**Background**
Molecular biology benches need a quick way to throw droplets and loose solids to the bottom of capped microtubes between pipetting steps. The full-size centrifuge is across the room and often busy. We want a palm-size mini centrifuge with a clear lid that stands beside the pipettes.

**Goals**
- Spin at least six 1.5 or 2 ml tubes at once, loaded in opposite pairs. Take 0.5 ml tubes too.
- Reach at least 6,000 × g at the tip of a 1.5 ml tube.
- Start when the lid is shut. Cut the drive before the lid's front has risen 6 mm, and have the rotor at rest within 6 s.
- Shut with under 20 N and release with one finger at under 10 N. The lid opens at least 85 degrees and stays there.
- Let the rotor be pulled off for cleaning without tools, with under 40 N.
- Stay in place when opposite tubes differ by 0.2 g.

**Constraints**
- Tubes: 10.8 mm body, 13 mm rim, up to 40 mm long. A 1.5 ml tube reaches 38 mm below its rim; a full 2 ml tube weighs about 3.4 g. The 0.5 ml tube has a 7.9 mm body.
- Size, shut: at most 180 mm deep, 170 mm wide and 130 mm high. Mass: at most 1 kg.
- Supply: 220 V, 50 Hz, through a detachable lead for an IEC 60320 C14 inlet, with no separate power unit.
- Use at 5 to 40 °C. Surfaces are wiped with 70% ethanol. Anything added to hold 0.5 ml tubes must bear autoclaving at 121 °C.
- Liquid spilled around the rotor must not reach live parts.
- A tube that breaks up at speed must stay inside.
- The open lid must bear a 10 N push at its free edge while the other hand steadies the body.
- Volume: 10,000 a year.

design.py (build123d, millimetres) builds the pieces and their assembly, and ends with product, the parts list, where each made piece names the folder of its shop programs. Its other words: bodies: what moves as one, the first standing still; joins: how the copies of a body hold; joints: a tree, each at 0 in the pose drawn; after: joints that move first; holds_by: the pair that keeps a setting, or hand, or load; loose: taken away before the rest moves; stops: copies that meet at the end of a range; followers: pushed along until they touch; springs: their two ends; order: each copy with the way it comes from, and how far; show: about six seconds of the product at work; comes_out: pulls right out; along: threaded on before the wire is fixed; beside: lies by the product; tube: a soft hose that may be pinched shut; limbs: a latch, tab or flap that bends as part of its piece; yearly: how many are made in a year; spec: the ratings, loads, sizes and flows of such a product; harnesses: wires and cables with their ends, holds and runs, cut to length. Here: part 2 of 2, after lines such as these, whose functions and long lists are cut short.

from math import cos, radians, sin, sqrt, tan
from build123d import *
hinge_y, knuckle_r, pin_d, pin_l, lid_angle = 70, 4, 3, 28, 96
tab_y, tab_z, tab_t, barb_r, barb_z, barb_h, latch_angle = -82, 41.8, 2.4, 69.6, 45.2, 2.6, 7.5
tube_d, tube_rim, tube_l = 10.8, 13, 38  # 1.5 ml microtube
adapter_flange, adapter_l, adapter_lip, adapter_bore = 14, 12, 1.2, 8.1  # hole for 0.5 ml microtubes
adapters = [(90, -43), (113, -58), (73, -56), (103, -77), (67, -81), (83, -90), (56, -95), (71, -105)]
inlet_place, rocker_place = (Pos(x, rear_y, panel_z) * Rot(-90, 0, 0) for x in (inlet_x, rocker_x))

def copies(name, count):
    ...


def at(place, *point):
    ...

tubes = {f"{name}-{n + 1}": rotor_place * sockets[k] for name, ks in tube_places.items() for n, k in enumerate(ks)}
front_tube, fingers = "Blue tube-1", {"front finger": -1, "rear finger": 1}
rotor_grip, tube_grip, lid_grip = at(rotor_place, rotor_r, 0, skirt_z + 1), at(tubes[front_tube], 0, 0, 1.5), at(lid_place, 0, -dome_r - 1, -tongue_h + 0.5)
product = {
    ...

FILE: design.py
    "spec": {
        "volts": 220, "watts": 30, "rpm": 12000, "rcf": 7000, "grams": 820,
        "mates": [["Rotor-1", "tube 1.5 hole"], ["Adapter-1", "tube 0.5 hole"]],
        "wetted": list(tubes), "meets": ["water", "ethanol"], "range_c": [5, 40],
        "acts": [  # the rotor's forces are those of dry nylon; in damp air they fall by a third
            {"act": "push rotor on", "joint": "rotor", "from": 15, "to": 0, "grip": "Rotor-1", "at": rotor_grip, "hold": "Housing-1",
             "by": [["Rotor-1", "Hub-1"], *fingers], "curve": [[15, -0.5], [1.8, -0.5], [0.6, 16], [0.45, 5], [0.3, -11], [0, -6]], "source": "worked"},
            {"act": "tube into hole", "joint": "tube", "from": tube_l, "to": 0, "grip": front_tube, "at": tube_grip, "hold": "Rotor-1",
             "by": [[front_tube, "Rotor-1"]], "curve": [[tube_l, 0], [18, 0.02], [0, 0.02]], "source": "worked"},
            {"act": "small tube into adapter", "mate": "tube 0.5", "at": [*adapters[0], adapter_l], "hold": "Adapter-1",
             "by": ["Adapter-1"], "curve": [[0, 0], [29, 0.02]], "source": "worked"},
            {"act": "switch on", "joint": "power", "from": 0, "to": 20, "grip": "Rocker-1", "at": at(rocker_place, -5, 0, 5.1), "hold": "Housing-1",
             "by": ["Power switch-1"], "curve": [[0, 1], [8, 4], [12, -1], [20, 0]], "source": "the switch's rated force"},
            {"act": "lid latch", "joint": "lid", "from": 0, "to": lid_angle, "grip": "Lid-1", "at": lid_grip, "hold": "Housing-1",
             "by": [["Housing-1", "Lid-1"], "latch", "Plunger spring-1", *copies("Microswitch", 2)], "curve": [[0, 0.2], [30, 0], [93, -0.4], [94.3, 1.5], [95.6, 7], [lid_angle, 3]], "source": "worked"},
            {"act": "press release tab", "joint": "latch", "from": 0, "to": latch_angle, "grip": "Housing-1", "at": [0, tab_y + 2, tab_z + 1.1], "hold": "Base plate-1",
             "by": ["Housing-1"], "curve": [[0, 0], [latch_angle, 4]], "source": "worked"},
            {"act": "raise lid", "joint": "lid", "from": lid_angle - 2, "to": 0, "grip": "Lid-1", "at": lid_grip, "hold": "Housing-1",  # from where the plunger has lifted it
             "by": ["Plunger spring-1"], "curve": [[lid_angle - 2, 0.4], [30, 0], [0, -0.2]], "source": "worked"},
            {"act": "tube from hole", "joint": "tube", "from": 0, "to": tube_l, "grip": front_tube, "at": tube_grip, "hold": "Rotor-1",
             "by": [[front_tube, "Rotor-1"]], "curve": [[0, 0.02], [18, 0.02], [tube_l, 0.01]], "source": "worked"},
            {"act": "pull rotor off", "joint": "rotor", "from": 0, "to": 15, "grip": "Rotor-1", "at": rotor_grip, "hold": "Housing-1",
             "by": [["Rotor-1", "Hub-1"], *fingers], "curve": [[0, 15], [0.3, 30], [0.45, 6], [0.7, -3], [1.8, 0.5], [15, 0.5]], "source": "worked"},
        ],
    },
}
